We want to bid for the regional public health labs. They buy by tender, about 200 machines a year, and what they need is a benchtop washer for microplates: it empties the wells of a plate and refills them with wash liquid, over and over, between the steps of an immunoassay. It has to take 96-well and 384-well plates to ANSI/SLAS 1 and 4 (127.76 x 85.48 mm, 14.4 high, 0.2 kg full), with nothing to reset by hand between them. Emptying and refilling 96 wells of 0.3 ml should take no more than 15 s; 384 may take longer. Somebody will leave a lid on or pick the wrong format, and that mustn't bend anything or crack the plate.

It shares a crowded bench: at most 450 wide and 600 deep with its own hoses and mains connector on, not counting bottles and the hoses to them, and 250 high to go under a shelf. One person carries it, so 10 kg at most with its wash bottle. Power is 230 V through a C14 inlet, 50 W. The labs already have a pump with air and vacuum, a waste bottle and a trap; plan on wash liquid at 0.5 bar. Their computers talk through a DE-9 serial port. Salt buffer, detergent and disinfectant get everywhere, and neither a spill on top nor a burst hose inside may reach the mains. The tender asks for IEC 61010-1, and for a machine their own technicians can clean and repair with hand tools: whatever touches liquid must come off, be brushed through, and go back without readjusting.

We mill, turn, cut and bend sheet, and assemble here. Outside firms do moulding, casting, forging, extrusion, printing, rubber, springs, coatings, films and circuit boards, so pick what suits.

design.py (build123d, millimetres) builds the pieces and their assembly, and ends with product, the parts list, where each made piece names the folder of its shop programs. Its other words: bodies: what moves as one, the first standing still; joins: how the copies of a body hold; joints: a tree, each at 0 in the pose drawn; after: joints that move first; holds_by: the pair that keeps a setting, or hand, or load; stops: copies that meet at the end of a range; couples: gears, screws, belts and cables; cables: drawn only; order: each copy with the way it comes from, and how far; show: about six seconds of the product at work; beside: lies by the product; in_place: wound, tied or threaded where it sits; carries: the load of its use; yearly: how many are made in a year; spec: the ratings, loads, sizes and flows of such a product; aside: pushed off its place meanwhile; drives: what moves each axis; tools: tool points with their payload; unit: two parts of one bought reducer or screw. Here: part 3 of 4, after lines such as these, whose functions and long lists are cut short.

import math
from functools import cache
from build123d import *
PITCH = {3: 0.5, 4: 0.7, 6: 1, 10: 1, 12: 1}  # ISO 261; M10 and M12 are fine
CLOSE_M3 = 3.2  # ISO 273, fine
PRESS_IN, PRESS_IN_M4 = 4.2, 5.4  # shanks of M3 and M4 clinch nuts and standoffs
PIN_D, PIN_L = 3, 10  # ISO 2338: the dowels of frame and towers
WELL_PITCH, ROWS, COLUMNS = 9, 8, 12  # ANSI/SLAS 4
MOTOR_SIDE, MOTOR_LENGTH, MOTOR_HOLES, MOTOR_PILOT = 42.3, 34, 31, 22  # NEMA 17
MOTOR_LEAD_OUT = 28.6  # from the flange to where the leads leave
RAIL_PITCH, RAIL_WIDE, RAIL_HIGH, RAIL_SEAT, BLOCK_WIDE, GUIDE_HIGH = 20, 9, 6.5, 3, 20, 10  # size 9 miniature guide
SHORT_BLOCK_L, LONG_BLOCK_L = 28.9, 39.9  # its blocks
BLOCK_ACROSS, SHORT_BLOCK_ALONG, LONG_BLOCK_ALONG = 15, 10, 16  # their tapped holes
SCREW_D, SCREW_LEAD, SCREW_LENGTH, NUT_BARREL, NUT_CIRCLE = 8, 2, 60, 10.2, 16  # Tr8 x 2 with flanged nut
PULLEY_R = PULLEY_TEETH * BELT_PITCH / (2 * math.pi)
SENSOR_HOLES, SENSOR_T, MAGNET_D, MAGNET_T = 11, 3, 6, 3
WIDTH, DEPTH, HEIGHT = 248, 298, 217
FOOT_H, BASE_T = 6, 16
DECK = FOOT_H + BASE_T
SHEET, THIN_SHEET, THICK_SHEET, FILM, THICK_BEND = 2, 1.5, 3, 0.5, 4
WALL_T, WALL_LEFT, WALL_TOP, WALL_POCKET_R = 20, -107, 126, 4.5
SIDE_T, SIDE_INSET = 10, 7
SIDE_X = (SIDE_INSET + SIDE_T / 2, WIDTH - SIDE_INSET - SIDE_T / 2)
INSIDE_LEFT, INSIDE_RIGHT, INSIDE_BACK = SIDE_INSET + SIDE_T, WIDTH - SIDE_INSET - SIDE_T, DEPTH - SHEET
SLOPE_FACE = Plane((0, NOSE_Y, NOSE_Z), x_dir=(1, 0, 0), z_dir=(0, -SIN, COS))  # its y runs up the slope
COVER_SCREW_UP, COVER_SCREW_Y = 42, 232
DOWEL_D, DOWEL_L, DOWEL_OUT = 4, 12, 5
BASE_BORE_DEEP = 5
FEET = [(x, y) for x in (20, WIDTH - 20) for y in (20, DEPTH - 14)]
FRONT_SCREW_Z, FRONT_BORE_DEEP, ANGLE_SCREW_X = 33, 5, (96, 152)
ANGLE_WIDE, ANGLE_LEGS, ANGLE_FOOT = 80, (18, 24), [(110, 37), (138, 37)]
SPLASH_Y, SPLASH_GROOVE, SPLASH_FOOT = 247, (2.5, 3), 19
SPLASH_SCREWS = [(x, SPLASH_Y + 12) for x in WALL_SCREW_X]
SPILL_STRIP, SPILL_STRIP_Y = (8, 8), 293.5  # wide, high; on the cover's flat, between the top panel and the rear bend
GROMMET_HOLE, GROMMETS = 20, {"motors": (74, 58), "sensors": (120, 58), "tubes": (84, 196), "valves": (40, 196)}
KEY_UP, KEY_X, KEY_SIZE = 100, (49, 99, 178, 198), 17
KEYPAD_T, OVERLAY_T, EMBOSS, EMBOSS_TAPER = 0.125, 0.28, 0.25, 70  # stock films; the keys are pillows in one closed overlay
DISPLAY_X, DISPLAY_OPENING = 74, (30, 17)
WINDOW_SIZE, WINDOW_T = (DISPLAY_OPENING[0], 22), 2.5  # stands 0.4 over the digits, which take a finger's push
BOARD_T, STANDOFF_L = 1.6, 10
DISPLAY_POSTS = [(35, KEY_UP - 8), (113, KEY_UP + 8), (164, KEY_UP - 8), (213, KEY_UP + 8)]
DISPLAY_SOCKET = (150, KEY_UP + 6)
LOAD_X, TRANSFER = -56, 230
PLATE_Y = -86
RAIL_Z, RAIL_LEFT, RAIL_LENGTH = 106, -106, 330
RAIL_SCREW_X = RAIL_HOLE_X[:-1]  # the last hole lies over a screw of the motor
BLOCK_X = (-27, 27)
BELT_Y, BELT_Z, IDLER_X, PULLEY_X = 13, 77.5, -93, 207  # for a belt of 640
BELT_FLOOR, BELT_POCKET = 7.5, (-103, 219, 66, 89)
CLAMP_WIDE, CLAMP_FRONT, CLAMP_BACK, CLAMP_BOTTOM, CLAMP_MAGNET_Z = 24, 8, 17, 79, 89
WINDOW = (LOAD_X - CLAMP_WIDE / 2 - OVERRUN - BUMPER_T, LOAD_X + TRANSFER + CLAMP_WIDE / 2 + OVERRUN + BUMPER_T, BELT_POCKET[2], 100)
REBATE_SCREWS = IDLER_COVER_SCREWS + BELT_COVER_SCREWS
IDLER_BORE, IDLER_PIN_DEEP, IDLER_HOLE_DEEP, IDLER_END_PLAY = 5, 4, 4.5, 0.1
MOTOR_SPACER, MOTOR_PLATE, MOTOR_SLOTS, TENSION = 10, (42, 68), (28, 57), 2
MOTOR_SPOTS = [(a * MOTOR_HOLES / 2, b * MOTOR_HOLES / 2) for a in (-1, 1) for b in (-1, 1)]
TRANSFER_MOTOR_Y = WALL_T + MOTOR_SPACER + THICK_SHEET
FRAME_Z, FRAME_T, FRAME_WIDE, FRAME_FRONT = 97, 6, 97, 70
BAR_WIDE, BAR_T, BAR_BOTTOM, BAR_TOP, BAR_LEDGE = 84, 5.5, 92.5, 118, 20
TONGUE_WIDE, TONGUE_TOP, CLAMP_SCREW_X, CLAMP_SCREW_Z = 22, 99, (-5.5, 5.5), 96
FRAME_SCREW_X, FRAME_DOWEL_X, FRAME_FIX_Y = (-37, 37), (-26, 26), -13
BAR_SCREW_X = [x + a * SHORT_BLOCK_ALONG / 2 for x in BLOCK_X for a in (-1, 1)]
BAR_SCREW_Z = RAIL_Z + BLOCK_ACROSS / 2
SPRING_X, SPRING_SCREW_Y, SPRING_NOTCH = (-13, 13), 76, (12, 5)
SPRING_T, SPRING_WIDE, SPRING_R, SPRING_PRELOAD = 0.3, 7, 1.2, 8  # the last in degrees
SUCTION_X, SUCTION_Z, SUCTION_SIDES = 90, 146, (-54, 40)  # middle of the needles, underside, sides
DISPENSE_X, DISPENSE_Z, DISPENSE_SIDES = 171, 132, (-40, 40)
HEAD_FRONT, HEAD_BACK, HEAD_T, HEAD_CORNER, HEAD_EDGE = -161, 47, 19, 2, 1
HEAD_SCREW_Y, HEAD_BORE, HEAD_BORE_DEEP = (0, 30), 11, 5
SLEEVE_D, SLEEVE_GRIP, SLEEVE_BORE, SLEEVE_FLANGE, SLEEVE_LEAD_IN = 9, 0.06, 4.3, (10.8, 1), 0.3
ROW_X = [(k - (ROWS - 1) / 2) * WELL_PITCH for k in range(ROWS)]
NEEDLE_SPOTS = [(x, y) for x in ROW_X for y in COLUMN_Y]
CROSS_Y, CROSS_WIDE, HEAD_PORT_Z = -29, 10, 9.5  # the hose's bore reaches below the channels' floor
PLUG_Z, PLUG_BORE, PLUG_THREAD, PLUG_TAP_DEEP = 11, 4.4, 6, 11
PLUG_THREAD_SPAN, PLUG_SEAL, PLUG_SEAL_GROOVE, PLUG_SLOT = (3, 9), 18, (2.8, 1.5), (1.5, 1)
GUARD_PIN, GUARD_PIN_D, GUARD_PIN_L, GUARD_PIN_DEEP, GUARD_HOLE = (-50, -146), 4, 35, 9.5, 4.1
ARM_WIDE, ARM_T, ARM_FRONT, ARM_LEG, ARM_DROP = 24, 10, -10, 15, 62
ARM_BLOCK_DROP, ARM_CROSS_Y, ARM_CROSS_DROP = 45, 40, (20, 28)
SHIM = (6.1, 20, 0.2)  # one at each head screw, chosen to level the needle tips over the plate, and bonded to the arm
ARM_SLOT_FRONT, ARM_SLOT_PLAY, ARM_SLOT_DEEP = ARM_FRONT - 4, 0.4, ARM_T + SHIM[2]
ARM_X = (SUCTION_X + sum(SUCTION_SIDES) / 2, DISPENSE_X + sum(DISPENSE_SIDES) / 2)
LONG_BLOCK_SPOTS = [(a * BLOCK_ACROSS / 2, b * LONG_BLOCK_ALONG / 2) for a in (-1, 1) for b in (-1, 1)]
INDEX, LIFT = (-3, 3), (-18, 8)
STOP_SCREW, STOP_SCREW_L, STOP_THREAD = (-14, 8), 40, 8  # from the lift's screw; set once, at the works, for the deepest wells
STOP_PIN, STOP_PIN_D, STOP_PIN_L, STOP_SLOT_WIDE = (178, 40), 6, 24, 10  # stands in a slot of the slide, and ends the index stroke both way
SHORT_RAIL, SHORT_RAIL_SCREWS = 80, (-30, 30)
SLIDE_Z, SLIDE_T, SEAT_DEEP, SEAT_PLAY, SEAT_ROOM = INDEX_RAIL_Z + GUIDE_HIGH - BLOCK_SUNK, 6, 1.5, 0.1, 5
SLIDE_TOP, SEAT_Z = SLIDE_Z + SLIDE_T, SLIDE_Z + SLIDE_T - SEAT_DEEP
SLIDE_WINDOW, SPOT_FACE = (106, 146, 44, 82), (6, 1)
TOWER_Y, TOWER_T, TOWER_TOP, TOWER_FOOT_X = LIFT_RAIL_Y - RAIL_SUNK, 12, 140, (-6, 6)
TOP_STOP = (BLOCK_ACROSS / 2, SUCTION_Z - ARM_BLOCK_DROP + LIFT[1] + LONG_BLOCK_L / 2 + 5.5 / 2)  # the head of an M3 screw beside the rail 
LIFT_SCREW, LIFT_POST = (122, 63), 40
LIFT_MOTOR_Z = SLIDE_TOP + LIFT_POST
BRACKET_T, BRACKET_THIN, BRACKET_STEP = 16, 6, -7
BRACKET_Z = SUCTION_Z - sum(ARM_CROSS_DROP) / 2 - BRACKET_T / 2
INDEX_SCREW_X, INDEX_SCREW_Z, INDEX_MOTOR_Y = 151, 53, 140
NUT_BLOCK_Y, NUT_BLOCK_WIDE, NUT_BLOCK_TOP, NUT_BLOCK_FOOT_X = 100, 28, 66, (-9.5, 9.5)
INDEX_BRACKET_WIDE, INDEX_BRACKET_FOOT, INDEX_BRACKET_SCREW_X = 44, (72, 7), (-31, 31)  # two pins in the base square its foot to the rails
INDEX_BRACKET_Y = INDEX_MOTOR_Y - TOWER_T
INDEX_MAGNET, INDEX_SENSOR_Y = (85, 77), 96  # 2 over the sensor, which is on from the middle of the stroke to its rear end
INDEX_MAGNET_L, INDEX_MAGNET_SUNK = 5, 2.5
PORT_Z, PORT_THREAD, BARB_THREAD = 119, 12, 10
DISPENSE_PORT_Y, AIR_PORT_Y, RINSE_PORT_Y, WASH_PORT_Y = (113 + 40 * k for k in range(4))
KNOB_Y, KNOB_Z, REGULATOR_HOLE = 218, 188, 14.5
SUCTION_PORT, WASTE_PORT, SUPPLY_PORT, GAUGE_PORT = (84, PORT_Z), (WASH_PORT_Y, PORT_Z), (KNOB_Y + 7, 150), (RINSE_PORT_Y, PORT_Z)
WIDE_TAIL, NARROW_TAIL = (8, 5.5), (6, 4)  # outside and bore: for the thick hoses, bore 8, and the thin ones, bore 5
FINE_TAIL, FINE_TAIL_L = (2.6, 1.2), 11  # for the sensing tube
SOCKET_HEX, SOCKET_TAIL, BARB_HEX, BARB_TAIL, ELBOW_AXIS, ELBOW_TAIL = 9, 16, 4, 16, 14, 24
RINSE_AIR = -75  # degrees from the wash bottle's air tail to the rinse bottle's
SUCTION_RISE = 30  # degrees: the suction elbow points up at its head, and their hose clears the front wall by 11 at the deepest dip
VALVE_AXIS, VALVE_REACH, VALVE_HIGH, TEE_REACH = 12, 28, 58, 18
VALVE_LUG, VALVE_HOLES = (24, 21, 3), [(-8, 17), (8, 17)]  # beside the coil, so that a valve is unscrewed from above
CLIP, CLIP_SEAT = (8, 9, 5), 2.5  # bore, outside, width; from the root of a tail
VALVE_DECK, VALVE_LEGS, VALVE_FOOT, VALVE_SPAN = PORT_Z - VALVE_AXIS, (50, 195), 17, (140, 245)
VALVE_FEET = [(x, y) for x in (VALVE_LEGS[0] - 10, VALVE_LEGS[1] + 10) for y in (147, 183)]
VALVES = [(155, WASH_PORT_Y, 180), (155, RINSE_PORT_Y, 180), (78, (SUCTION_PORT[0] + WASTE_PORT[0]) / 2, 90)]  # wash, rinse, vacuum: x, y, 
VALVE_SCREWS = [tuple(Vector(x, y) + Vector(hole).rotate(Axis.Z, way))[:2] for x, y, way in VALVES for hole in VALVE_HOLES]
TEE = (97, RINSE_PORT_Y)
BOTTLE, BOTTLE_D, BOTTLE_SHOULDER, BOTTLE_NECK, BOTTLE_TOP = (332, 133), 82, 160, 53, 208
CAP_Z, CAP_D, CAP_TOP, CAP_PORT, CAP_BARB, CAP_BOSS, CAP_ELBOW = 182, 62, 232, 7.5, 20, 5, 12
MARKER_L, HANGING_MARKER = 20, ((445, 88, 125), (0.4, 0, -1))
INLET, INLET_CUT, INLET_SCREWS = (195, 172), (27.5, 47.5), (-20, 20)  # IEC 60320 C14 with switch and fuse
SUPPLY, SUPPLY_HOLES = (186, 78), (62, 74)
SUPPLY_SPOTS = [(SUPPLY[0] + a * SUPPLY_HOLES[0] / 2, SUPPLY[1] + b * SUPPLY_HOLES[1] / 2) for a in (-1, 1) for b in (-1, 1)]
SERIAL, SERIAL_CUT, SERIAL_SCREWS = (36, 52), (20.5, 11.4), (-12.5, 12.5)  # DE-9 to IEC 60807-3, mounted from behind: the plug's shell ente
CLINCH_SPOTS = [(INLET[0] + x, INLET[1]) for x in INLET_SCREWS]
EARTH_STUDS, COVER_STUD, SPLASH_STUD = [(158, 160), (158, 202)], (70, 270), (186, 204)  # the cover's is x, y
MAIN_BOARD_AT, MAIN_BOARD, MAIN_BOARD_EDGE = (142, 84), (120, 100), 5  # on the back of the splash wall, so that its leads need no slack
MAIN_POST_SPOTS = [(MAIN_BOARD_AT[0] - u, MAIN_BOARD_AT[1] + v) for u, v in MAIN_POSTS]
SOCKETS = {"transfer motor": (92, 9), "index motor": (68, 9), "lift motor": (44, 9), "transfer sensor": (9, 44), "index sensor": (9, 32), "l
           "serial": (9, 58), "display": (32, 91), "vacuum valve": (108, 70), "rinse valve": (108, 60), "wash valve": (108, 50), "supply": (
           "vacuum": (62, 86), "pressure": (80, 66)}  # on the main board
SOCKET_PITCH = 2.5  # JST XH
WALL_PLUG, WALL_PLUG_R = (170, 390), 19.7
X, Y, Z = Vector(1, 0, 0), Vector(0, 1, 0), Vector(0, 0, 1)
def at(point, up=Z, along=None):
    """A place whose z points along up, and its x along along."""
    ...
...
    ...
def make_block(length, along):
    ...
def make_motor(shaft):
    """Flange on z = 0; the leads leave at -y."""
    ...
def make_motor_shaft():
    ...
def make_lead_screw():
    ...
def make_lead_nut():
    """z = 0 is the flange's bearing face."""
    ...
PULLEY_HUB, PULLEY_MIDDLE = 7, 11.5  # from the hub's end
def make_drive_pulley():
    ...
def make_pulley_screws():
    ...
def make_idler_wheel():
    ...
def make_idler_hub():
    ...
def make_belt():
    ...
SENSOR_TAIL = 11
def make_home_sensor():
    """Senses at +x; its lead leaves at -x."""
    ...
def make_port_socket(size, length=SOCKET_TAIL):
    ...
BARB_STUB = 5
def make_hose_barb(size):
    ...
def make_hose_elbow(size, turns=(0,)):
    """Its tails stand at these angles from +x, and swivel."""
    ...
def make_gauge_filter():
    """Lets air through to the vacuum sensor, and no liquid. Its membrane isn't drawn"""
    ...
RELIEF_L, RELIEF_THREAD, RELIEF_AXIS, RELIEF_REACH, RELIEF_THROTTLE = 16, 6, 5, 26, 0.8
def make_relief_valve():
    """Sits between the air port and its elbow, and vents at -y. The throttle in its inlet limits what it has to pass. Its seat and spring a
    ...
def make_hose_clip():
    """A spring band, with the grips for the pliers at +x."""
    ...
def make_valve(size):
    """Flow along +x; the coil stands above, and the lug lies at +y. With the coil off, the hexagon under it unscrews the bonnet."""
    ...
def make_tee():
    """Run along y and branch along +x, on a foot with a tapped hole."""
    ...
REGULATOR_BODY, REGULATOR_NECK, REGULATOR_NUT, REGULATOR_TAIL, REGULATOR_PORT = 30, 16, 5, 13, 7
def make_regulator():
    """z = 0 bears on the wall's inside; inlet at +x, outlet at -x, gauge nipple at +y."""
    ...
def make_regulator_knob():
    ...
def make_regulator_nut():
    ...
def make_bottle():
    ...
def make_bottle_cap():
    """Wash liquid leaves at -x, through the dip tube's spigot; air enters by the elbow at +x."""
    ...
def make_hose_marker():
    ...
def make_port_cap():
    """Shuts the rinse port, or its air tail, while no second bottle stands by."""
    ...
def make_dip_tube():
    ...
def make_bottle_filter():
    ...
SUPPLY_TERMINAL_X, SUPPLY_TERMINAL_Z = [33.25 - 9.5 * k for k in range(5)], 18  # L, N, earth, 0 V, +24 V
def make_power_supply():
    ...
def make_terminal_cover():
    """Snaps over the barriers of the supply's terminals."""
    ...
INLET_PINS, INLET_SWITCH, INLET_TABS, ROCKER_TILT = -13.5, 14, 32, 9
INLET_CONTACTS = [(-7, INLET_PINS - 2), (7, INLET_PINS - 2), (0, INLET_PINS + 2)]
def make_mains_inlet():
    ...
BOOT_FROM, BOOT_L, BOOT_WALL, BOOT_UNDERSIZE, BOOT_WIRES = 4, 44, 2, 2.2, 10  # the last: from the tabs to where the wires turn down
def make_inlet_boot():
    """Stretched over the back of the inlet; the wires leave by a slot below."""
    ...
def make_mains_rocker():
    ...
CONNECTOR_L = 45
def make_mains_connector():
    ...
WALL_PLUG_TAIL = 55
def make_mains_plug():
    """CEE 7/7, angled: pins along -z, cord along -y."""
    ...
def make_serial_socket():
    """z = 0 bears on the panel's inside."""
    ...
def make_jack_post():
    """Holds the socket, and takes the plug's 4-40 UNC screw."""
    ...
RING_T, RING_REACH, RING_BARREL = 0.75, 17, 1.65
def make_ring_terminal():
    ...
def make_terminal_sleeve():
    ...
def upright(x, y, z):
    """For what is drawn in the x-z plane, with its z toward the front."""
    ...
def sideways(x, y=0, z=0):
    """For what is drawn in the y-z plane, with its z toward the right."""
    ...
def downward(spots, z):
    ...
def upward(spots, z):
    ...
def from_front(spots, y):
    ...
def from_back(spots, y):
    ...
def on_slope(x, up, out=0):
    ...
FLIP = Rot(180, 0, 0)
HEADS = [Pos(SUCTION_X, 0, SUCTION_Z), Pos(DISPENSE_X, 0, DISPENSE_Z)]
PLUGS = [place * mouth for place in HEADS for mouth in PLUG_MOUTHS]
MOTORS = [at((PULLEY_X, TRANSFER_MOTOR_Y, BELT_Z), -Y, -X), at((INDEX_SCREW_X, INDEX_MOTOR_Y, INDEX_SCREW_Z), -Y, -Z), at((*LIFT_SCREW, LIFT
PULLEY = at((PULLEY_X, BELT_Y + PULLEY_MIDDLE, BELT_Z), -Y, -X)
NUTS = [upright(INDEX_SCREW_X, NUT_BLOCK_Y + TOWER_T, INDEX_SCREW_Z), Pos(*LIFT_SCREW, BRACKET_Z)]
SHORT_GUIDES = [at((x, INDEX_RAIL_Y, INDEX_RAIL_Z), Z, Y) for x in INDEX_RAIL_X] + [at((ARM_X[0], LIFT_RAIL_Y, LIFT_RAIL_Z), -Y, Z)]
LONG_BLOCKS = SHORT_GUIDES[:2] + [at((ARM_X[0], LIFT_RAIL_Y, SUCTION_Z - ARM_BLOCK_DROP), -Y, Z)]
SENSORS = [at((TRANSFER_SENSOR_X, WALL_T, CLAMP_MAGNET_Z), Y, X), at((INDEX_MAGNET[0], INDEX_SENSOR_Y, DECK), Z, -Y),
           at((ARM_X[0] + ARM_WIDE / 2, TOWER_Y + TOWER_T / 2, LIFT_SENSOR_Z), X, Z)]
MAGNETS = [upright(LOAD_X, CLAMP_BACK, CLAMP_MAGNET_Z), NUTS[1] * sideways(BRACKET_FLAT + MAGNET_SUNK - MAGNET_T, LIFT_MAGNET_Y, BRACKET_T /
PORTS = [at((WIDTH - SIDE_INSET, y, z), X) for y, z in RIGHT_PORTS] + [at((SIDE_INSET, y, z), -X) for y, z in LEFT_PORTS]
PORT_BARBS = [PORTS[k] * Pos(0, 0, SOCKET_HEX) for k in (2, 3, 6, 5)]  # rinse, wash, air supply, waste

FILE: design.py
PORT_ELBOWS = [PORTS[k] * Pos(0, 0, SOCKET_HEX + out) * Rot(0, 0, turn) for k, turn, out in ((0, 180, 0), (1, -60, RELIEF_L), (4, 180 + SUCTION_RISE, 0))]  # dispense, air to the bottle (on the relief valve), suction
HEAD_BARBS = [HEADS[0] * at((SUCTION_SIDES[0], CROSS_Y, HEAD_PORT_Z), -X), HEADS[1] * at((DISPENSE_SIDES[1], CROSS_Y, HEAD_PORT_Z), X)]
VALVE_PLACES = [Location((x, y, VALVE_DECK), (0, 0, way)) for x, y, way in VALVES]
CLIPS = ([PORTS[k] * at(-Z * (SIDE_T + CLIP_SEAT), -Z, Y) for k in (0, 2, 3)] + [place * at(Z * VALVE_AXIS + way * (12 + CLIP_SEAT), way, Z) for place in VALVE_PLACES[:2] for way in (X, -X)]
         + [Pos(*TEE, PORT_Z) * at(way * (5 + CLIP_SEAT), way, Z) for way in (X, Y, -Y)])  # on both ends of each liquid hose inside
AIR_CAP = PORT_ELBOWS[1] * Rot(0, 0, RINSE_AIR) * sideways(ELBOW_TAIL - BARB_TAIL + 2, 0, ELBOW_AXIS)
REGULATOR = sideways(INSIDE_RIGHT, KNOB_Y, KNOB_Z)
INLET_PLACE = at((INLET[0], DEPTH, INLET[1]), Y)
ROCKER_PLACE = INLET_PLACE * Location((0, INLET_SWITCH, 2), (0, -ROCKER_TILT, 0))
SUPPLY_PLACE = at((SUPPLY[0], INSIDE_BACK, SUPPLY[1]), -Y, Z)
MAIN_BOARD_PLACE = at((MAIN_BOARD_AT[0], SPLASH_Y + STANDOFF_L, MAIN_BOARD_AT[1]), Y, -X)
STANDOFFS = [on_slope(x, up) * FLIP for x, up in DISPLAY_POSTS] + from_back(MAIN_POST_SPOTS, SPLASH_Y)
WASHER_T, SMALL_WASHER_T, NUT_T = 0.8, 0.5, 3.2
STUDS = [at((x, DEPTH, z), -Y, way) for (x, z), way in zip(EARTH_STUDS, (Z, X))] + [at((*COVER_STUD, HEIGHT), -Z), *from_back([SPLASH_STUD], SPLASH_Y)]
EARTH_WASHERS = [stud * Pos(0, 0, sheet) for stud, sheet in zip(STUDS, (SHEET, SHEET, SHEET, THIN_SHEET))]
# The inlet's earth lies under a nut of its own, with the supply's above it; the second stud takes the wires of splash wall and cover
RINGS = [place * Pos(0, 0, WASHER_T) for place in EARTH_WASHERS]
RINGS += [RINGS[0] * Pos(0, 0, RING_T + NUT_T) * Rot(0, 0, 180), RINGS[1] * Pos(0, 0, RING_T) * Rot(0, 0, 180)]
HEAD_SCREWS = [Pos(x, y, z) for x, z in zip(ARM_X, (SUCTION_Z, DISPENSE_Z)) for y in HEAD_SCREW_Y]
STOP_PLACE = Pos(*LIFT_SCREW) * Pos(*STOP_SCREW)
BOTTLE_PLACE = Location((*BOTTLE, 0), (0, 0, -15))
MARKERS = [BOTTLE_PLACE * Pos(-CAP_PORT, 0, CAP_TOP + CAP_BOSS + 1), at(*HANGING_MARKER, along=Y), PORT_BARBS[1] * Pos(0, 0, BARB_HEX + 2 + MARKER_L) * FLIP]
PLUG_PLACE = at((*WALL_PLUG, WALL_PLUG_R), -Y) * Rot(0, 0, 90)

if __name__ == "__main__":
    foot, dowel, pin, magnet, sensor = make_foot(), make_grooved_pin(DOWEL_D, DOWEL_L), make_dowel(PIN_D, PIN_L), make_magnet(MAGNET_T), make_home_sensor()
    short_rail, long_block, short_block = make_rail(SHORT_RAIL), make_block(LONG_BLOCK_L, LONG_BLOCK_ALONG), make_block(SHORT_BLOCK_L, SHORT_BLOCK_ALONG)
    screw_motor, lead_screw, lead_nut, motor_post = make_motor(SCREW_D), make_lead_screw(), make_lead_nut(), make_motor_post()
    tower, arm, head_sleeve, plate_spring, key, clip = make_tower(), make_head_arm(), make_head_sleeve(), make_plate_spring(), make_key(), make_hose_clip()
    suction_needle, dispense_needle, plug, plug_seal = make_suction_needle(), make_dispense_needle(), make_channel_plug(), make_plug_seal()
    port_socket, vacuum_socket, barb, small_barb = (make(size) for make, size in (
        (make_port_socket, NARROW_TAIL), (make_port_socket, WIDE_TAIL), (make_hose_barb, WIDE_TAIL), (make_hose_barb, NARROW_TAIL)))
    elbow, valve, terminal, sleeve, nut = make_hose_elbow(WIDE_TAIL), make_valve(NARROW_TAIL), make_ring_terminal(), make_terminal_sleeve(), make_nut(4, 7, NUT_T)
    cap, button, countersunk = make_cap_screw, make_button_screw, make_countersunk_screw
    assembly = Compound(children=[
        Pos(0, 0, FOOT_H) * make_base(),  # Base-1
        *[place * foot for place in downward(FEET, FOOT_H)],  # Foot
        *[place * cap(3, 10) for place in upward(FEET, FOOT_H - FOOT_SEAT)],  # Foot screw
        *[place * dowel for place in downward(BASE_DOWELS, DECK + DOWEL_OUT - DOWEL_L)],  # Wall dowel
        upright(0, 0, 0) * make_front_wall(),  # Front wall-1
        sideways(SIDE_X[0]) * make_left_wall(),  # Left wall-1
        sideways(SIDE_X[1]) * make_right_wall(),  # Right wall-1
        *[place * cap(4, 25) for place in upward(BASE_SCREWS, FOOT_H + BASE_BORE_DEEP)],  # Wall screw
        *[place * cap(4, 25) for place in from_front([(x, FRONT_SCREW_Z) for x in SIDE_X], FRONT_BORE_DEEP)],  # Corner screw
        Pos(WIDTH / 2, 0, 0) * make_wall_angle(),  # Wall angle-1
        *[place * make_clinch_nut(4) for place in from_back([(x, FRONT_SCREW_Z) for x in ANGLE_SCREW_X], WALL_T + THICK_SHEET)],  # Angle nut
        *[place * countersunk(4, 25) for place in from_front([(x, FRONT_SCREW_Z) for x in ANGLE_SCREW_X], 0.07)],  # Angle screw
        *[place * button(4, 12) for place in downward(ANGLE_FOOT, DECK + THICK_SHEET)],  # Bracket screw
        Pos(0, 0, 0) * make_cover(),  # Cover-1
        *[place * button(4, 12) for place in [on_slope(x, COVER_SCREW_UP) for x in SIDE_X] + downward([(x, COVER_SCREW_Y) for x in SIDE_X], HEIGHT)],  # Cover screw
        upright(0, DEPTH, 0) * make_rear_panel(),  # Rear panel-1
        *[place * button(4, 12) for place in from_back(REAR_SCREWS, DEPTH)],  # Panel screw
        Pos(0, 0, 0) * make_splash_wall(),  # Splash wall-1
        Pos(WIDTH / 2, SPLASH_Y + THIN_SHEET / 2, HEIGHT - SHEET) * make_splash_seal(),  # Splash seal-1
        *[place * make_grommet() for place in from_front(GROMMETS.values(), SPLASH_Y)],  # Grommet
        Pos(0, 0, 0) * make_valve_bracket(),  # Valve bracket-1
        *[place * button(4, 10) for place in downward(VALVE_FEET + SPLASH_SCREWS, DECK + THIN_SHEET)],  # Sheet screw
        on_slope(0, 0) * make_keypad(),  # Keypad-1
        on_slope(0, 0, KEYPAD_T) * make_overlay(),  # Overlay-1

        *[on_slope(x, KEY_UP, EMBOSS) * key for x in KEY_X],  # Key
        on_slope(DISPLAY_X, KEY_UP, -WINDOW_T) * make_display_window(),  # Display window-1
        Pos(0, 0, HEIGHT) * make_top_panel(),  # Top panel-1
        Pos(WIDTH / 2, SPILL_STRIP_Y, HEIGHT) * make_spill_strip(),  # Spill strip-1
        sideways(WIDTH - SIDE_INSET) * make_port_label(),  # Port label-1

        upright(RAIL_LEFT + RAIL_LENGTH / 2, GUIDE_HIGH, RAIL_Z) * make_rail(RAIL_LENGTH),  # Transfer rail-1
        *[upright(LOAD_X + x, GUIDE_HIGH, RAIL_Z) * short_block for x in BLOCK_X],  # Transfer block
        upright(0, WALL_T - SHEET, RAIL_Z) * make_nut_strip(),  # Nut strip-1
        *[place * cap(3, 10) for place in from_front([(x, RAIL_Z) for x in RAIL_SCREW_X], GUIDE_HIGH - RAIL_SEAT)],  # Transfer rail screw
        *[at((x, (BELT_FLOOR + WALL_T - SHEET) / 2, BELT_POCKET[3] + 4), way) * make_bumper() for x, way in ((WINDOW[0], -X), (WINDOW[1], X))],  # Bumper
        MOTORS[0] * make_motor(5),  # Transfer motor-1
        MOTORS[0] * make_motor_shaft(),  # Transfer shaft-1
        MOTORS[0] * make_motor_plate(),  # Motor plate-1
        *[motor * Pos(x, y, THICK_SHEET) * cap(3, 6) for motor in MOTORS for x, y in MOTOR_SPOTS],  # Motor screw
        *[place * ring(4.3, 8, MOTOR_SPACER) for place in from_back(TRANSFER_MOTOR_SPOTS, WALL_T)],  # Motor spacer
        *[place * ring(4.3, 9, WASHER_T) for place in from_back(TRANSFER_MOTOR_SPOTS, TRANSFER_MOTOR_Y)],  # Tension washer
        *[place * cap(4, 22) for place in from_back(TRANSFER_MOTOR_SPOTS, TRANSFER_MOTOR_Y + WASHER_T)],  # Tension screw
        PULLEY * make_drive_pulley(),  # Drive pulley-1
        PULLEY * make_pulley_screws(),  # Pulley screws-1
        at((IDLER_X, BELT_FLOOR - IDLER_PIN_DEEP, BELT_Z), Y) * make_idler_pin(),  # Idler pin-1
        upright(IDLER_X, BELT_Y, BELT_Z) * make_idler_hub(),  # Idler hub-1
        upright(IDLER_X, BELT_Y, BELT_Z) * make_idler_wheel(),  # Idler wheel-1
        upright(IDLER_X, BELT_Y, BELT_Z) * make_belt(),  # Belt-1
        upright(0, WALL_T, 0) * make_belt_cover(),  # Belt cover-1
        upright(0, WALL_T, 0) * make_idler_cover(),  # Idler cover-1
        *[place * button(3, 8) for place in from_back(REBATE_SCREWS, WALL_T)],  # Belt cover screw
        Pos(LOAD_X, 0, BAR_BOTTOM) * make_carrier_bar(),  # Carrier bar-1
        *[place * button(3, 8) for place in from_front([(LOAD_X + x, BAR_SCREW_Z) for x in BAR_SCREW_X], -BAR_T)],  # Bar screw
        upright(LOAD_X, CLAMP_BACK, BELT_Z + PULLEY_R) * make_belt_clamp(),  # Belt clamp-1
        *[place * cap(3, 12) for place in from_back([(LOAD_X + x, CLAMP_SCREW_Z) for x in CLAMP_SCREW_X], CLAMP_BACK - CLAMP_SCREW_SEAT)],  # Clamp screw
        Pos(LOAD_X, PLATE_Y, FRAME_Z) * make_plate_frame(),  # Plate frame-1
        *[Pos(LOAD_X + x, FRAME_FIX_Y, BAR_BOTTOM) * pin for x in FRAME_DOWEL_X],  # Frame dowel
        *[Pos(LOAD_X + x, FRAME_FIX_Y, FRAME_Z + FRAME_T - 0.04) * countersunk(3, 10) for x in FRAME_SCREW_X],  # Frame screw
        *[Pos(LOAD_X + x, PLATE_Y + SPRING_SCREW_Y, FRAME_Z + FRAME_T) * plate_spring for x in SPRING_X],  # Plate spring
        *[Pos(LOAD_X + x, PLATE_Y + SPRING_SCREW_Y, FRAME_Z + FRAME_T + SPRING_T) * button(3, 5) for x in SPRING_X],  # Spring screw
        *[place * sensor for place in SENSORS],  # Home sensor
        *[place * make_stud(3, 8) for place in from_back(TRANSFER_SENSOR_SCREWS, WALL_T - SHEET)],  # Sensor stud
        *[place * make_nut(3, 5.5, 2.4) for place in from_back(TRANSFER_SENSOR_SCREWS, WALL_T + SENSOR_T)],  # Sensor nut
        *[SENSORS[1] * Pos(a * SENSOR_HOLES / 2, 0, SENSOR_T) * button(3, 10) for a in (-1, 1)],  # Index sensor screw
        *[SENSORS[2] * Pos(a * SENSOR_HOLES / 2, 0, SENSOR_T) * button(3, 8) for a in (-1, 1)],  # Lift sensor screw
        *[place * magnet for place in MAGNETS],  # Magnet
        Pos(*INDEX_MAGNET, SLIDE_Z + INDEX_MAGNET_SUNK - INDEX_MAGNET_L) * make_magnet(INDEX_MAGNET_L),  # Index magnet-1

        *[place * short_rail for place in SHORT_GUIDES],  # Short rail
        *[place * long_block for place in LONG_BLOCKS],  # Long block
        *[place * Pos(x, 0, RAIL_SEAT) * cap(3, 10) for place in SHORT_GUIDES for x in SHORT_RAIL_SCREWS],  # Short rail screw
        Pos(0, 0, SLIDE_Z) * make_slide_plate(),  # Slide plate-1
        Pos(*STOP_PIN, DECK - STOP_PIN_DEEP) * make_grooved_pin(STOP_PIN_D, STOP_PIN_L),  # Stop pin-1
        *[place * cap(3, 6) for place in downward(SLIDE_BLOCK_SCREWS, SLIDE_TOP - SPOT_FACE[1])],  # Slide screw
        *[place * pin for place in downward(TOWER_DOWELS, SLIDE_Z)],  # Tower dowel
        *[upright(x, TOWER_Y, SLIDE_TOP) * tower for x in ARM_X],  # Tower
        upright(INDEX_SCREW_X, NUT_BLOCK_Y, INDEX_SCREW_Z) * make_nut_block(),  # Nut block-1
        *[place * cap(4, 12) for place in upward(SLIDE_FOOT_SCREWS, SLIDE_Z)],  # Tower screw
        upright(INDEX_SCREW_X, INDEX_BRACKET_Y, INDEX_SCREW_Z) * make_index_bracket(),  # Index bracket-1
        *[place * dowel for place in downward(INDEX_BRACKET_PINS, DECK + DOWEL_OUT - DOWEL_L)],  # Bracket pin
        *[place * cap(4, 16) for place in downward(INDEX_BRACKET_SPOTS, DECK + INDEX_BRACKET_FOOT[1])],  # Index bracket screw
        *[place * screw_motor for place in MOTORS[1:]],  # Screw motor
        *[place * lead_screw for place in MOTORS[1:]],  # Lead screw
        *[place * lead_nut for place in NUTS],  # Lead nut
        *[NUTS[0] * Pos(x, y, TOWER_T) * ring(CLOSE_M3, 7, SMALL_WASHER_T) for x, y in NUT_SPOTS],  # Index nut washer
        *[NUTS[0] * Pos(x, y, TOWER_T + SMALL_WASHER_T) * cap(3, 16) for x, y in NUT_SPOTS],  # Index nut screw
        NUTS[1] * Pos(*NUT_SPOTS[0]) * make_shoulder_screw(),  # Lift nut screw-1
        MOTORS[2] * make_lift_plate(),  # Lift plate-1
        *[place * motor_post for place in downward(LIFT_POSTS, SLIDE_TOP)],  # Motor post
        *[place * cap(4, 10) for place in downward(LIFT_POSTS, LIFT_MOTOR_Z + THICK_SHEET)],  # Post screw
        *[sideways(x, 0, z) * arm for x, z in zip(ARM_X, (SUCTION_Z, DISPENSE_Z))],  # Head arm
        upright(ARM_X[1], TOWER_Y, DISPENSE_Z - ARM_BLOCK_DROP) * make_arm_spacer(),  # Arm spacer-1
        *[upright(ARM_X[0] + x, HEAD_BACK - ARM_LEG, SUCTION_Z - ARM_BLOCK_DROP + z) * cap(3, 16) for x, z in LONG_BLOCK_SPOTS],  # Lift arm screw
        *[upright(ARM_X[1] + x, HEAD_BACK - ARM_LEG, DISPENSE_Z - ARM_BLOCK_DROP + z) * cap(3, 30) for x, z in LONG_BLOCK_SPOTS],  # Fixed arm screw
        NUTS[1] * make_nut_bracket(),  # Nut bracket-1
        *[at((ARM_X[0] - ARM_WIDE / 2, ARM_CROSS_Y, SUCTION_Z - drop), -X) * cap(3, 30) for drop in ARM_CROSS_DROP],  # Cross screw
        STOP_PLACE * Pos(0, 0, LIFT_MOTOR_Z + THICK_SHEET - LIFT[0] + STOP_SCREW_L) * make_stop_screw(),  # Stop screw-1
        STOP_PLACE * Pos(0, 0, BRACKET_Z + BRACKET_T) * nut,  # Stop nut-1
        upright(ARM_X[0] + TOP_STOP[0], TOWER_Y, TOP_STOP[1]) * cap(3, 10),  # Top stop-1

        HEADS[0] * make_suction_head(),  # Suction head-1
        HEADS[1] * make_dispense_head(),  # Dispense head-1
        HEADS[0] * Pos(0, PLATE_Y) * make_suction_plate(),  # Suction plate-1
        HEADS[1] * Pos(0, PLATE_Y) * make_dispense_plate(),  # Dispense plate-1
        *[HEADS[0] * Pos(x, PLATE_Y + y) * suction_needle for x, y in NEEDLE_SPOTS],  # Suction needle
        *[HEADS[1] * Pos(x, PLATE_Y + y) * dispense_needle for x, y in NEEDLE_SPOTS],  # Dispense needle
        *[place * plug for place in PLUGS],  # Channel plug
        *[place * Pos(0, 0, -PLUG_SEAL) * plug_seal for place in PLUGS],  # Plug seal
        HEADS[0] * Pos(*GUARD_PIN, GUARD_PIN_DEEP - GUARD_PIN_L) * make_dowel(GUARD_PIN_D, GUARD_PIN_L),  # Guard pin-1
        *[place * Pos(0, 0, ARM_T) * ring(*SHIM) for place in HEAD_SCREWS],  # Head shim
        *[place * Pos(0, 0, ARM_SLOT_DEEP) * head_sleeve for place in HEAD_SCREWS],  # Head sleeve
        *[place * Pos(0, 0, HEAD_T - HEAD_BORE_DEEP + SLEEVE_FLANGE[1]) * cap(4, 16) for place in HEAD_SCREWS],  # Head screw

        *[place * barb for place in HEAD_BARBS + PORT_BARBS[3:]],  # Hose barb
        *[place * small_barb for place in PORT_BARBS[:3]],  # Small barb
        *[place * elbow for place in PORT_ELBOWS[::2]],  # Hose elbow
        PORT_ELBOWS[1] * make_hose_elbow(NARROW_TAIL, (0, RINSE_AIR)),  # Small elbow-1
        PORTS[1] * Pos(0, 0, SOCKET_HEX) * make_relief_valve(),  # Relief valve-1
        *[place * port_socket for place in PORTS[:4] + PORTS[6:7]],  # Port socket
        *[place * vacuum_socket for place in PORTS[4:6]],  # Vacuum socket
        PORTS[7] * make_port_socket(FINE_TAIL, FINE_TAIL_L),  # Gauge socket-1
        PORTS[7] * Pos(0, 0, SOCKET_HEX) * make_gauge_filter(),  # Gauge filter-1
        *[place * valve for place in VALVE_PLACES[:2]],  # Liquid valve
        VALVE_PLACES[2] * make_valve(WIDE_TAIL),  # Vacuum valve-1
        Pos(*TEE, VALVE_DECK) * make_tee(),  # Tee-1
        at((*TEE, VALVE_DECK - THIN_SHEET), -Z) * button(4, 8),  # Tee screw-1
        *[place * make_clinch_nut(3) for place in upward(VALVE_SCREWS, VALVE_DECK - THIN_SHEET)],  # Valve nut
        *[place * button(3, 8) for place in downward(VALVE_SCREWS, VALVE_DECK + VALVE_LUG[2])],  # Valve screw
        *[place * clip for place in CLIPS],  # Hose clip
        REGULATOR * make_regulator(),  # Regulator-1
        REGULATOR * make_regulator_knob(),  # Regulator knob-1
        REGULATOR * Pos(0, 0, SIDE_T) * make_regulator_nut(),  # Regulator nut-1
        BOTTLE_PLACE * make_bottle(),  # Bottle-1
        BOTTLE_PLACE * make_bottle_cap(),  # Bottle cap-1
        BOTTLE_PLACE * Pos(-CAP_PORT, 0) * make_dip_tube(),  # Dip tube-1
        BOTTLE_PLACE * Pos(-CAP_PORT, 0) * make_bottle_filter(),  # Bottle filter-1
        *[place * make_hose_marker() for place in MARKERS],  # Hose marker
        PORT_BARBS[0] * Pos(0, 0, BARB_HEX + 2) * make_port_cap(),  # Port cap-1
        AIR_CAP * make_port_cap(),  # Air cap-1

        on_slope(0, 0, -STANDOFF_L - BOARD_T) * make_display_board(),  # Display board-1
        MAIN_BOARD_PLACE * make_main_board(),  # Main board-1
        *[place * ring(3, PRESS_IN, STANDOFF_L) for place in STANDOFFS],  # Standoff
        *[place * Pos(0, 0, STANDOFF_L + BOARD_T) * button(3, 8) for place in STANDOFFS],  # Board screw
        SUPPLY_PLACE * make_power_supply(),  # Power supply-1
        SUPPLY_PLACE * make_terminal_cover(),  # Terminal cover-1
        *[place * button(3, 4) for place in from_back(SUPPLY_SPOTS, DEPTH)],  # Supply screw
        INLET_PLACE * make_mains_inlet(),  # Mains inlet-1
        ROCKER_PLACE * make_mains_rocker(),  # Mains rocker-1
        INLET_PLACE * make_inlet_boot(),  # Inlet boot-1
        *[place * make_clinch_nut(3) for place in from_front(CLINCH_SPOTS, INSIDE_BACK)],  # Clinch nut
        *[place * countersunk(3, 8) for place in from_back(CLINCH_SPOTS, DEPTH + 3.16)],  # Inlet screw
        INLET_PLACE * make_mains_connector(),  # Mains connector-1
        PLUG_PLACE * make_mains_plug(),  # Mains plug-1
        at((SERIAL[0], INSIDE_BACK, SERIAL[1]), Y) * make_serial_socket(),  # Serial socket-1
        *[place * make_jack_post() for place in from_back(SERIAL_SPOTS, DEPTH)],  # Serial screw
        *[place * make_stud(4, 12) for place in STUDS],  # Earth stud
        *[place * ring(4.3, 8, WASHER_T) for place in EARTH_WASHERS],  # Earth washer
        *[place * terminal for place in RINGS],  # Ring terminal
        *[place * sleeve for place in RINGS],  # Terminal sleeve
        *[place * Pos(0, 0, RING_T) * nut for place in RINGS[:1] + RINGS[2:]],  # Earth nut
    ])


# ================================================================ Hoses and cables
def spot(place, x, y, z):
    return (place * Pos(x, y, z)).position


def run(d, finish, *corners, start="housing", moving=0):
    """A line laid round corners; its first corners, as many as moving, ride on the body start."""
    points, marks = [Vector(c) for c in corners], []
    ways = [(b - a).normalized() for a, b in zip(points, points[1:])]
    marks.append((0, points[0], ways[0]))
    for k, (before, after) in enumerate(zip(ways, ways[1:]), 1):
        back = 3.3 * d * math.tan(math.radians(before.get_angle(after)) / 2)
        marks += [(k, points[k] - before * back, before), (k, points[k] + after * back, after)]
    marks.append((len(ways), points[-1], ways[-1]))
    marks = [m for m, following in zip(marks, marks[1:] + [None]) if not following or (following[1] - m[1]).dot(m[2]) > 0.5 or m is marks[0]]
    return {"d": d, "finish": finish, "through": [[start if k < moving else "housing", list(p), list(way)] for k, p, way in marks]}


def loose(d, finish, *stations, start="housing", moving=1):
    """A hose or cord that hangs or lies freely. A station is a point, or a point and its direction; the first and last have both."""
    points = [Vector(s[0] if len(s) == 2 else s) for s in stations]
    ways = [Vector(s[1]) if len(s) == 2 else (points[k] - points[k - 1]).normalized() + (points[k + 1] - points[k]).normalized() for k, s in enumerate(stations)]
    return {"d": d, "finish": finish, "through": [[start if k < moving else "housing", list(p), list(way.normalized())] for k, (p, way) in enumerate(zip(points, ways))]}


def pair(*corners):
    """The two wires of a coil, side by side, each to its own pin of the socket."""
    apart = [Vector(0.8, 0.8, 0)] * (len(corners) - 2) + [Vector(1, 0, SOCKET_PITCH / 2)] * 2
    return [run(VALVE_WIRE, colour, *[Vector(c) + off * side for c, off in zip(corners, apart)]) for side, colour in ((1, "red plastic"), (-1, "black plastic"))]


def sleeved(k):
    return [(spot(MARKERS[k], 0, 0, z), Plane(MARKERS[k]).z_dir) for z in (0, MARKER_L)]


def to_board(socket, grommet, across, up, behind=35, above=0):
    """The end of a line: through a grommet of the splash wall, and on to its socket on the main board."""
    end, x, z = spot(MAIN_BOARD_PLACE, *SOCKETS[socket], BOARD_T + above), GROMMETS[grommet][0] + across, GROMMETS[grommet][1] + up
    return (x, SPLASH_Y - 19, z), (x, SPLASH_Y + behind, z), (end.X, SPLASH_Y + behind, end.Z), end


def inner_tail(port):
    return spot(PORTS[port], 0, 0, -SIDE_T - 2)


def valve_tail(valve, end):
    return spot(VALVE_PLACES[valve], end * (VALVE_AXIS + 2), 0, VALVE_AXIS)


def supply_terminal(k, beyond=0):
    return spot(SUPPLY_PLACE, 43.3 + beyond, -SUPPLY_TERMINAL_X[k], SUPPLY_TERMINAL_Z + 0.5)


def inlet_tab(x, y, beyond=0):
    return spot(INLET_PLACE, x, y, -INLET_TABS - beyond)


def ring_end(k, beyond=0):
    return spot(RINGS[k], RING_REACH + beyond, 0, RING_BARREL)


SILICONE, TUBING, LEAD, EARTH = "#e6dcd8 rubber", "#d4d2c0 rubber", "grey plastic", "#8ab62e plastic"
THICK_HOSE, HOSE, INNER_HOSE, SENSE_TUBE, MOTOR_LEAD, THIN_LEAD, WIRE, VALVE_WIRE, CORD = 12, 8, 8, 3, 4, 2.5, 2, 1.5, 6.8
VACUUM_HOSE = 14  # a wall of 3 on the bore of 8 bears full vacuum
NOZZLE, TEE_ROOT = 6, 6  # where a tube ends: above the board on a pressure sensor, and from the middle of the tee
motor_leads = [spot(place, 0, -MOTOR_SIDE / 2, -MOTOR_LEAD_OUT) for place in MOTORS]
sensor_leads = [spot(place, -SENSOR_TAIL, 0, SENSOR_T / 2) for place in SENSORS]
valve_leads = [spot(place, 0, 0, VALVE_HIGH) for place in VALVE_PLACES]
elbow_tails = [spot(place, ELBOW_TAIL - BARB_TAIL + 2, 0, ELBOW_AXIS) for place in PORT_ELBOWS]
barb_tails = [spot(place, 0, 0, BARB_HEX + 2) for place in HEAD_BARBS + PORT_BARBS]
suction_way = -Plane(PORT_ELBOWS[2]).x_dir
air_in, air_out, air_gauge = (spot(REGULATOR, x, y, -REGULATOR_BODY - 2) for x, y in ((REGULATOR_PORT, 0), (-REGULATOR_PORT, 0), (0, REGULATOR_PORT + 2)))
display_lead = on_slope(*DISPLAY_SOCKET, -STANDOFF_L - BOARD_T).position
tee, serial_lead, board_supply = Vector(*TEE, PORT_Z), spot(MAIN_BOARD_PLACE, *SOCKETS["serial"], BOARD_T), spot(MAIN_BOARD_PLACE, *SOCKETS["supply"], BOARD_T)

HOSES = [
    # Suction head to the left wall, cut to 150: with 122 free between the tails it bends to R 34 at the least, and presses the head down with under 1 N
    loose(THICK_HOSE, SILICONE, (barb_tails[0], -X), (spot(HEAD_BARBS[0], 0, 0, BARB_HEX + BARB_TAIL), -X), ((-25, 7, 152), (-0.1, 1, -0.2)),
          (spot(PORT_ELBOWS[2], ELBOW_TAIL, 0, ELBOW_AXIS), suction_way), (elbow_tails[2], suction_way), start="float", moving=2),
    loose(THICK_HOSE, SILICONE, (barb_tails[1], X), (272, 18, 135), (elbow_tails[0], Y), start="index"),  # right wall to the dispense head
    run(VACUUM_HOSE, SILICONE, inner_tail(4), (VALVES[2][0], *SUCTION_PORT), valve_tail(2, -1)),
    run(VACUUM_HOSE, SILICONE, valve_tail(2, 1), (VALVES[2][0], *WASTE_PORT), inner_tail(5)),
    run(INNER_HOSE, SILICONE, inner_tail(3), valve_tail(0, -1)),
    run(INNER_HOSE, SILICONE, inner_tail(2), valve_tail(1, -1)),
    run(INNER_HOSE, SILICONE, valve_tail(0, 1), (tee.X, WASH_PORT_Y, PORT_Z), tee + Y * TEE_ROOT),
    run(INNER_HOSE, SILICONE, valve_tail(1, 1), tee + X * TEE_ROOT),
    run(INNER_HOSE, SILICONE, tee - Y * TEE_ROOT, (tee.X, DISPENSE_PORT_Y, PORT_Z), inner_tail(0)),
    run(INNER_HOSE, TUBING, inner_tail(6), inner_tail(6) + X * 30, (105, air_in.Y, air_in.Z), air_in),
    run(INNER_HOSE, TUBING, air_out, (160, air_out.Y, air_out.Z), (160, AIR_PORT_Y, 176), (160, AIR_PORT_Y, PORT_Z), inner_tail(1)),
    run(SENSE_TUBE, TUBING, air_gauge, air_gauge - X * 30, (130, air_gauge.Y, 201), (82, air_gauge.Y, 201), *to_board("pressure", "tubes", -2, 5, 42, NOZZLE)[1:]),
    run(SENSE_TUBE, TUBING, inner_tail(7), inner_tail(7) + X * 25, (44, 203, 155), (80.5, 210, 193), *to_board("vacuum", "tubes", -3.5, -3, 32, NOZZLE)[1:]),
    loose(HOSE, TUBING, *sleeved(0), (343, 162, 290), (382, 165, 250), (416, 115, 185), *sleeved(1), (490, 130, 34), ((570, 180, 5), (1, 1, 0)), ((600, 290, 5), Y), (565, 385, 22),
          (470, 400, 45), (360, 280, 105), *sleeved(2)),  # wash liquid, bottle to the right wall
    loose(HOSE, TUBING, (spot(BOTTLE_PLACE, CAP_PORT, 7, CAP_TOP + CAP_ELBOW), Plane(BOTTLE_PLACE).y_dir), (375, 205, 205), (420, 250, 115), (490, 300, 32), ((548, 270, 16), (1, -2, 0)),
          ((520, 195, 14), (-1, -1, 0)), ((445, 160, 5), -X), ((385, 195, 14), (-1, 0.4, 0.1)), (315, 205, 40), (elbow_tails[1], -Plane(PORT_ELBOWS[1]).x_dir)),  # air, right wall to the bottle
]
# Supply: 230 V mains, fused at 2 A and switched on both poles in the inlet, feeds the enclosed supply; rear panel, supply, splash wall and cover are earthed.
#   +24 V, 2.2 A (supply to J1, fused at 1.5 A on the board): the three chopper drivers draw 0.5 A together, and two valves at a time 0.2 A each.
#   +5 V, 0.5 A (converter on the main board): controller, display, sensors and serial port, 0.2 A.
# Transfer motor: driver A1, set to 1 A a phase. Index and lift motors: A2 and A3, set to 0.35 A, so that they stall under 75 N. 4 x 0.34 mm2 leads to J2, J3 and J4.
# A1 has a disable line of its own: the transfer motor carries current only while the carrier moves, so that it doesn't heat the PVC wall.
# The axes' home sensors: 3 x 0.14 mm2 leads to J5, J6 and J7. Wash, rinse and vacuum valves: Q1, Q2 and Q3 with diodes, by 2 x 0.25 mm2 leads to J8, J9 and J10.
# Display and keys: a 10-core lead to J11. Serial socket: three cores to J12, a JST PH, which takes no sensor's XH plug. Pressure and vacuum: a thin tube to each sensor on the board.
# The stop key pulls the drivers' sleep line and the valves' gates low. No axis has a brake or an encoder.
# The inlet's tabs lie in a boot, and the supply's screws under a cover. Only the 24 V pair, the serial lead and an earth wire go with the rear panel; as drawn they let it stand 50 off.
# The display's lead and the cover's earth wire are 150 longer than drawn, so that the cover can be laid aside
CABLES = [
    run(MOTOR_LEAD, LEAD, motor_leads[0], motor_leads[0] + Z * 15, motor_leads[0] + Z * 15 + Y * 28, (200, 112, 88), (170, 150, 88), (74, 200, 84), *to_board("transfer motor", "motors", -2.5, 3.5)),
    run(MOTOR_LEAD, LEAD, motor_leads[1], motor_leads[1] - X * 35, *to_board("index motor", "motors", 3.5, 1)),
    run(MOTOR_LEAD, LEAD, motor_leads[2], motor_leads[2] + Y * 22, (100, 130, 70), (76, 170, 54), *to_board("lift motor", "motors", -1, -4, 41), start="index", moving=2),
    run(THIN_LEAD, LEAD, sensor_leads[0], sensor_leads[0] - X * 9, sensor_leads[0] - X * 9 + Y * 95, (124, 160, 68), *to_board("transfer sensor", "sensors", 4.5, 0, 40)),
    run(THIN_LEAD, LEAD, sensor_leads[1], sensor_leads[1] + Y * 25, (116, 200, 40), *to_board("index sensor", "sensors", 0, -3, 35)),
    run(THIN_LEAD, LEAD, sensor_leads[2], sensor_leads[2] - Z * 16, sensor_leads[2] - Z * 16 + Y * 35, (88, 125, 84), (114, 165, 66), *to_board("lift sensor", "sensors", -4, 1.5, 30), start="index", moving=3),
    *pair(valve_leads[0], valve_leads[0] + Z * 13, (60, WASH_PORT_Y, 178), (43.5, WASH_PORT_Y, 193), *to_board("wash valve", "valves", 3.5, -3, 42)[1:]),
    *pair(valve_leads[1], valve_leads[1] + Z * 8, (110, RINSE_PORT_Y, 180), (39, 200, 200), *to_board("rinse valve", "valves", -1, 4, 35)),
    *pair(valve_leads[2], valve_leads[2] + Z * 12, (36, 195, 193.5), *to_board("vacuum valve", "valves", -4, -2.5, 28)),
    run(MOTOR_LEAD, LEAD, display_lead, display_lead - SLOPE_FACE.z_dir * 28, (110, 160, 172), (88, 205, 195), *to_board("display", "tubes", 4, -1)),
    run(THIN_LEAD, LEAD, serial_lead, serial_lead + Y * 19, (100, 279, 128), (SERIAL[0], 276, 98), (SERIAL[0], 275, SERIAL[1]), (SERIAL[0], INSIDE_BACK - 10, SERIAL[1])),
    *[run(WIRE, colour, supply_terminal(k), supply_terminal(k, 9 + dz), (140, 292, 134 + dz), board_supply + Z * dz + Y * (32 + dz), board_supply + Z * dz)
      for k, colour, dz in ((3, "black plastic", 2), (4, "red plastic", -2))],
    *[run(WIRE, colour, inlet_tab(7 * a, INLET_PINS - 2), inlet_tab(7 * a, INLET_PINS - 2, 9), inlet_tab(4 * a, INLET_SWITCH - 3.5, 9), inlet_tab(4 * a, INLET_SWITCH - 3.5))
      for a, colour in ((1, "brown plastic"), (-1, "blue plastic"))],
    *[run(WIRE, colour, inlet_tab(4 * a, INLET_SWITCH + 3.5), inlet_tab(4 * a, INLET_SWITCH + 3.5, BOOT_WIRES), inlet_tab(4 * a, 34, BOOT_WIRES), supply_terminal(k, 14), supply_terminal(k))
      for a, k, colour in ((1, 0, "brown plastic"), (-1, 1, "blue plastic"))],
    run(WIRE, EARTH, inlet_tab(*INLET_CONTACTS[2]), inlet_tab(*INLET_CONTACTS[2], BOOT_WIRES), inlet_tab(0, 42, BOOT_WIRES), (168, 256, 130), (168, 262, 192), ring_end(0, 15), ring_end(0)),
    run(WIRE, EARTH, ring_end(4), ring_end(4, 5), (172, 288, 140), supply_terminal(2, 18), supply_terminal(2)),
    run(WIRE, EARTH, ring_end(1), ring_end(1, 50), ring_end(3, 22), ring_end(3)),
    run(WIRE, EARTH, ring_end(5), ring_end(5, 15), ring_end(2, 15), ring_end(2)),
    loose(CORD, "black rubber", (spot(INLET_PLACE, 0, INLET_PINS, CONNECTOR_L), Y), (245, 378, 184), (318, 362, 180), (352, 362, 128), (366, 400, 40), ((420, 490, 4), (1, 0.5, 0)), (487, 425, 4), (470, 330, 4),
          ((402, 230, 4), -Y), (430, 185, 24), (490, 160, 26), (562, 190, 24), (616, 262, 16), ((626, 331, 4), Y), (590, 410, 4), ((485, 440, 12), -X), ((340, 415, 4), -X),
          (spot(PLUG_PLACE, 0, -WALL_PLUG_TAIL, 9), Plane(PLUG_PLACE).y_dir)),
]


# ================================================================ The product
def each(name, last, first=1):
    return [f"{name}-{k}" for k in range(first, last + 1)]


def put(copies, way, travel=30):
    return {"put": [copies] if isinstance(copies, str) else copies, "from": list(way), "travel": travel}


def group(name, first, *steps):
    return {"group": name, "steps": [{"put": [first] if isinstance(first, str) else first}, *steps]}


def made(folder, material, finish, **more):
    return {"folder": folder, "material": material, "finish": finish, **more}


def bought(name, material, finish, grams, *threads, **more):
    return {"bought": name, "material": material, "finish": finish, "grams": grams, **({"threads": list(threads)} if threads else {}), **more}


def thread(male, d, start, end, pitch=None):
    return {"male": male, "d": d, "pitch": pitch or PITCH[d], "from": list(start), "to": list(end)}


def stainless(name):
    return {"bought": name, "finish": "stainless steel"}


def block_threads(along):
    return [thread(False, 3, (a * along / 2, b * BLOCK_ACROSS / 2, GUIDE_HIGH), (a * along / 2, b * BLOCK_ACROSS / 2, GUIDE_HIGH - 3)) for a in (-1, 1) for b in (-1, 1)]


def head_steps(kind, k):
    """Sleeves into the head, needles into their plate, the plate into the head, then plugs and hose tail."""
    plugs, seals = each("Channel plug", ROWS * k, ROWS * (k - 1) + 1), each("Plug seal", ROWS * k, ROWS * (k - 1) + 1)
    return [put(each("Head sleeve", 2 * k, 2 * k - 1), Z), group(f"{kind} needles", f"{kind} plate-1", put(each(f"{kind} needle", ROWS * COLUMNS), -Z, 20)), put(f"@{kind} needles", -Z, 20),
            *[step for plug, seal in zip(plugs, seals) for step in (group(plug.lower(), plug, put(seal, Y, 8)), put(f"@{plug.lower()}", -Y))],
            put(f"Hose barb-{k}", X * (2 * k - 3))]


def earth_steps(terminal, nut, way):
    return put([f"Ring terminal-{terminal}", f"Terminal sleeve-{terminal}"], way), put(f"Earth nut-{nut}", way)


PVC, ALUMINIUM, SHEET_ALUMINIUM = "PVC", "aluminium 6061-T6", "aluminium 5052-H32"
DARK, WHITE, AMBER = "#55585c plastic", "#e8e4e4 plastic", "#a8905a plastic"
TRANSFER_GUIDE = "profile rail and carriage miniature 9, stainless, two standard carriages, 330 long, 1.86 kN"
SHORT_GUIDE = "profile rail and carriage miniature 9, stainless, long carriage, 80 long, 2.55 kN"
BELT_MOTOR = "NEMA stepper motor 17, 42 x 34, D shaft 5, 0.26 N m, 1.3 A"
SCREW_MOTOR = "lead screw stepper motor 17 x 34, Tr8 x 2, cut to 60 long, tapped nut, 0.26 N m, 1.3 A, 120 N"
IDLER = "idler pulley GT2, 20 teeth, on two stainless ball bearings, bore 5"
AIR_REGULATOR = "miniature relieving air pressure regulator 0 to 0.7 bar, panel mount, friction-locked knob"
POWER_SUPPLY = "enclosed power supply 24 V 50 W, 2.2 A, 99 x 82 x 30, with terminal cover"
MOTOR_PULLEY = "timing pulley GT2, 20 teeth, 6 mm belt, bore 5"
MAINS_INLET = "IEC appliance inlet with switch and fuse, C14, 10 A, screwed"  # takes a 2 A slow fuse, 5 x 20
RING_TERMINAL = "crimp ring terminal M4, red, 0.5-1.5 mm2"
MAINS_CORD = "mains cord 3 x 0.75 mm2, 2.5 m, 10 A 250 V"
MOTOR_THREADS = [thread(False, 3, (x, y, 0), (x, y, -4.5)) for x, y in MOTOR_SPOTS]
PLUG_THREADS = [thread(False, PLUG_THREAD, (x, HEAD_FRONT, PLUG_Z), (x, HEAD_FRONT + PLUG_TAP_DEEP, PLUG_Z)) for x in ROW_X]
BARB_THREADS = thread(True, BARB_THREAD, (0, 0, 0), (0, 0, -BARB_STUB))
SOCKET_THREADS = [thread(True, PORT_THREAD, (0, 0, 0), (0, 0, -SIDE_T)), thread(False, BARB_THREAD, (0, 0, SOCKET_HEX), (0, 0, SOCKET_HEX - 7))]
HUB_MIDDLE = Z * (PULLEY_HUB / 2)
NORMAL = SLOPE_FACE.z_dir
QUARTER = WELL_PITCH / 4  # from a 96-well centre to the four 384-wells round it
AT_SUCTION, AT_DISPENSE = SUCTION_X - LOAD_X, DISPENSE_X - LOAD_X

product = {
    "name": "Microplate washer, 96 and 384 wells",
    "yearly": 200,
    "pieces": {
        "Base": made("base", PVC, DARK), "Front wall": made("front_wall", PVC, DARK),
        "Left wall": made("left_wall", PVC, DARK), "Right wall": made("right_wall", PVC, DARK),
        "Wall angle": made("wall_angle", SHEET_ALUMINIUM, "aluminium"), "Cover": made("cover", SHEET_ALUMINIUM, "#a9a9b0 paint"),
        "Rear panel": made("rear_panel", SHEET_ALUMINIUM, "aluminium"), "Splash wall": made("splash_wall", SHEET_ALUMINIUM, "aluminium"),
        "Valve bracket": made("valve_bracket", SHEET_ALUMINIUM, "aluminium"), "Belt cover": made("belt_cover", SHEET_ALUMINIUM, "#55585c paint"),
        "Idler cover": made("idler_cover", SHEET_ALUMINIUM, "#55585c paint"), "Idler pin": made("idler_pin", "stainless steel 303", "stainless steel"),
        "Nut strip": made("nut_strip", "stainless steel 303", "stainless steel"), "Head sleeve": made("head_sleeve", "stainless steel 303", "stainless steel"),
        "Keypad": made("keypad", "PET", "#d2d3d0 plastic", flexible=True), "Key": made("key", "PET", "white plastic", flexible=True),
        "Overlay": made("overlay", "PET", "clear", flexible=True),
        "Display window": made("display_window", "acrylic", "#b0204a plastic"),
        "Top panel": made("top_panel", "PET", "#3f5a96 plastic"), "Port label": made("port_label", "PET", "#28386e plastic"),
        "Display board": made("display_board", "FR4", "green plastic"), "Main board": made("main_board", "FR4", "green plastic"),
        "Motor plate": made("motor_plate", SHEET_ALUMINIUM, "aluminium"), "Lift plate": made("lift_plate", SHEET_ALUMINIUM, "aluminium"),
        "Index bracket": made("index_bracket", ALUMINIUM, "aluminium"),
        "Carrier bar": made("carrier_bar", ALUMINIUM, "aluminium"), "Plate frame": made("plate_frame", ALUMINIUM, "aluminium"),
        "Plate spring": made("plate_spring", "stainless spring steel 301", "stainless steel", flexible=True),
        "Belt clamp": made("belt_clamp", "PA12", "black plastic"),
        "Slide plate": made("slide_plate", ALUMINIUM, "aluminium"), "Tower": made("tower", ALUMINIUM, "aluminium"),
        "Head arm": made("head_arm", ALUMINIUM, "aluminium"), "Arm spacer": made("arm_spacer", ALUMINIUM, "aluminium"),
        "Nut bracket": made("nut_bracket", ALUMINIUM, "aluminium"), "Nut block": made("nut_block", ALUMINIUM, "aluminium"),
        "Suction head": made("suction_head", PVC, WHITE, threads=PLUG_THREADS), "Dispense head": made("dispense_head", PVC, WHITE, threads=PLUG_THREADS),
        "Suction plate": made("suction_plate", PVC, WHITE), "Dispense plate": made("dispense_plate", PVC, WHITE),
        "Suction needle": made("suction_needle", "stainless steel 316", "stainless steel"),
        "Dispense needle": made("dispense_needle", "stainless steel 316", "stainless steel"),
        "Channel plug": made("channel_plug", "acetal (POM)", "black plastic", threads=[thread(True, PLUG_THREAD, (0, 0, -PLUG_THREAD_SPAN[0]), (0, 0, -PLUG_THREAD_SPAN[1]))]),

        "Transfer rail": bought(TRANSFER_GUIDE, "stainless steel 420", "ground steel", 125),
        "Transfer block": bought(TRANSFER_GUIDE, "stainless steel 420", "ground steel", 16, *block_threads(SHORT_BLOCK_ALONG)),
        "Short rail": bought(SHORT_GUIDE, "stainless steel 420", "ground steel", 30),
        "Long block": bought(SHORT_GUIDE, "stainless steel 420", "ground steel", 26, *block_threads(LONG_BLOCK_ALONG)),
        "Transfer motor": bought(BELT_MOTOR, "laminated steel", "black paint", 212, *MOTOR_THREADS),
        "Transfer shaft": bought(BELT_MOTOR, "stainless steel 303", "ground steel", 8),
        "Screw motor": bought(SCREW_MOTOR, "laminated steel", "black paint", 205, *MOTOR_THREADS),
        "Lead screw": bought(SCREW_MOTOR, "stainless steel 304", "rolled steel", 30, thread(True, SCREW_D, (0, 0, 3), (0, 0, SCREW_LENGTH), SCREW_LEAD)),
        "Lead nut": bought(SCREW_MOTOR, "brass", "brass", 14, thread(False, SCREW_D, (0, 0, -5), (0, 0, 10), SCREW_LEAD), *[thread(False, 3, (x, y, 0), (x, y, -3.5)) for x, y in NUT_SPOTS]),
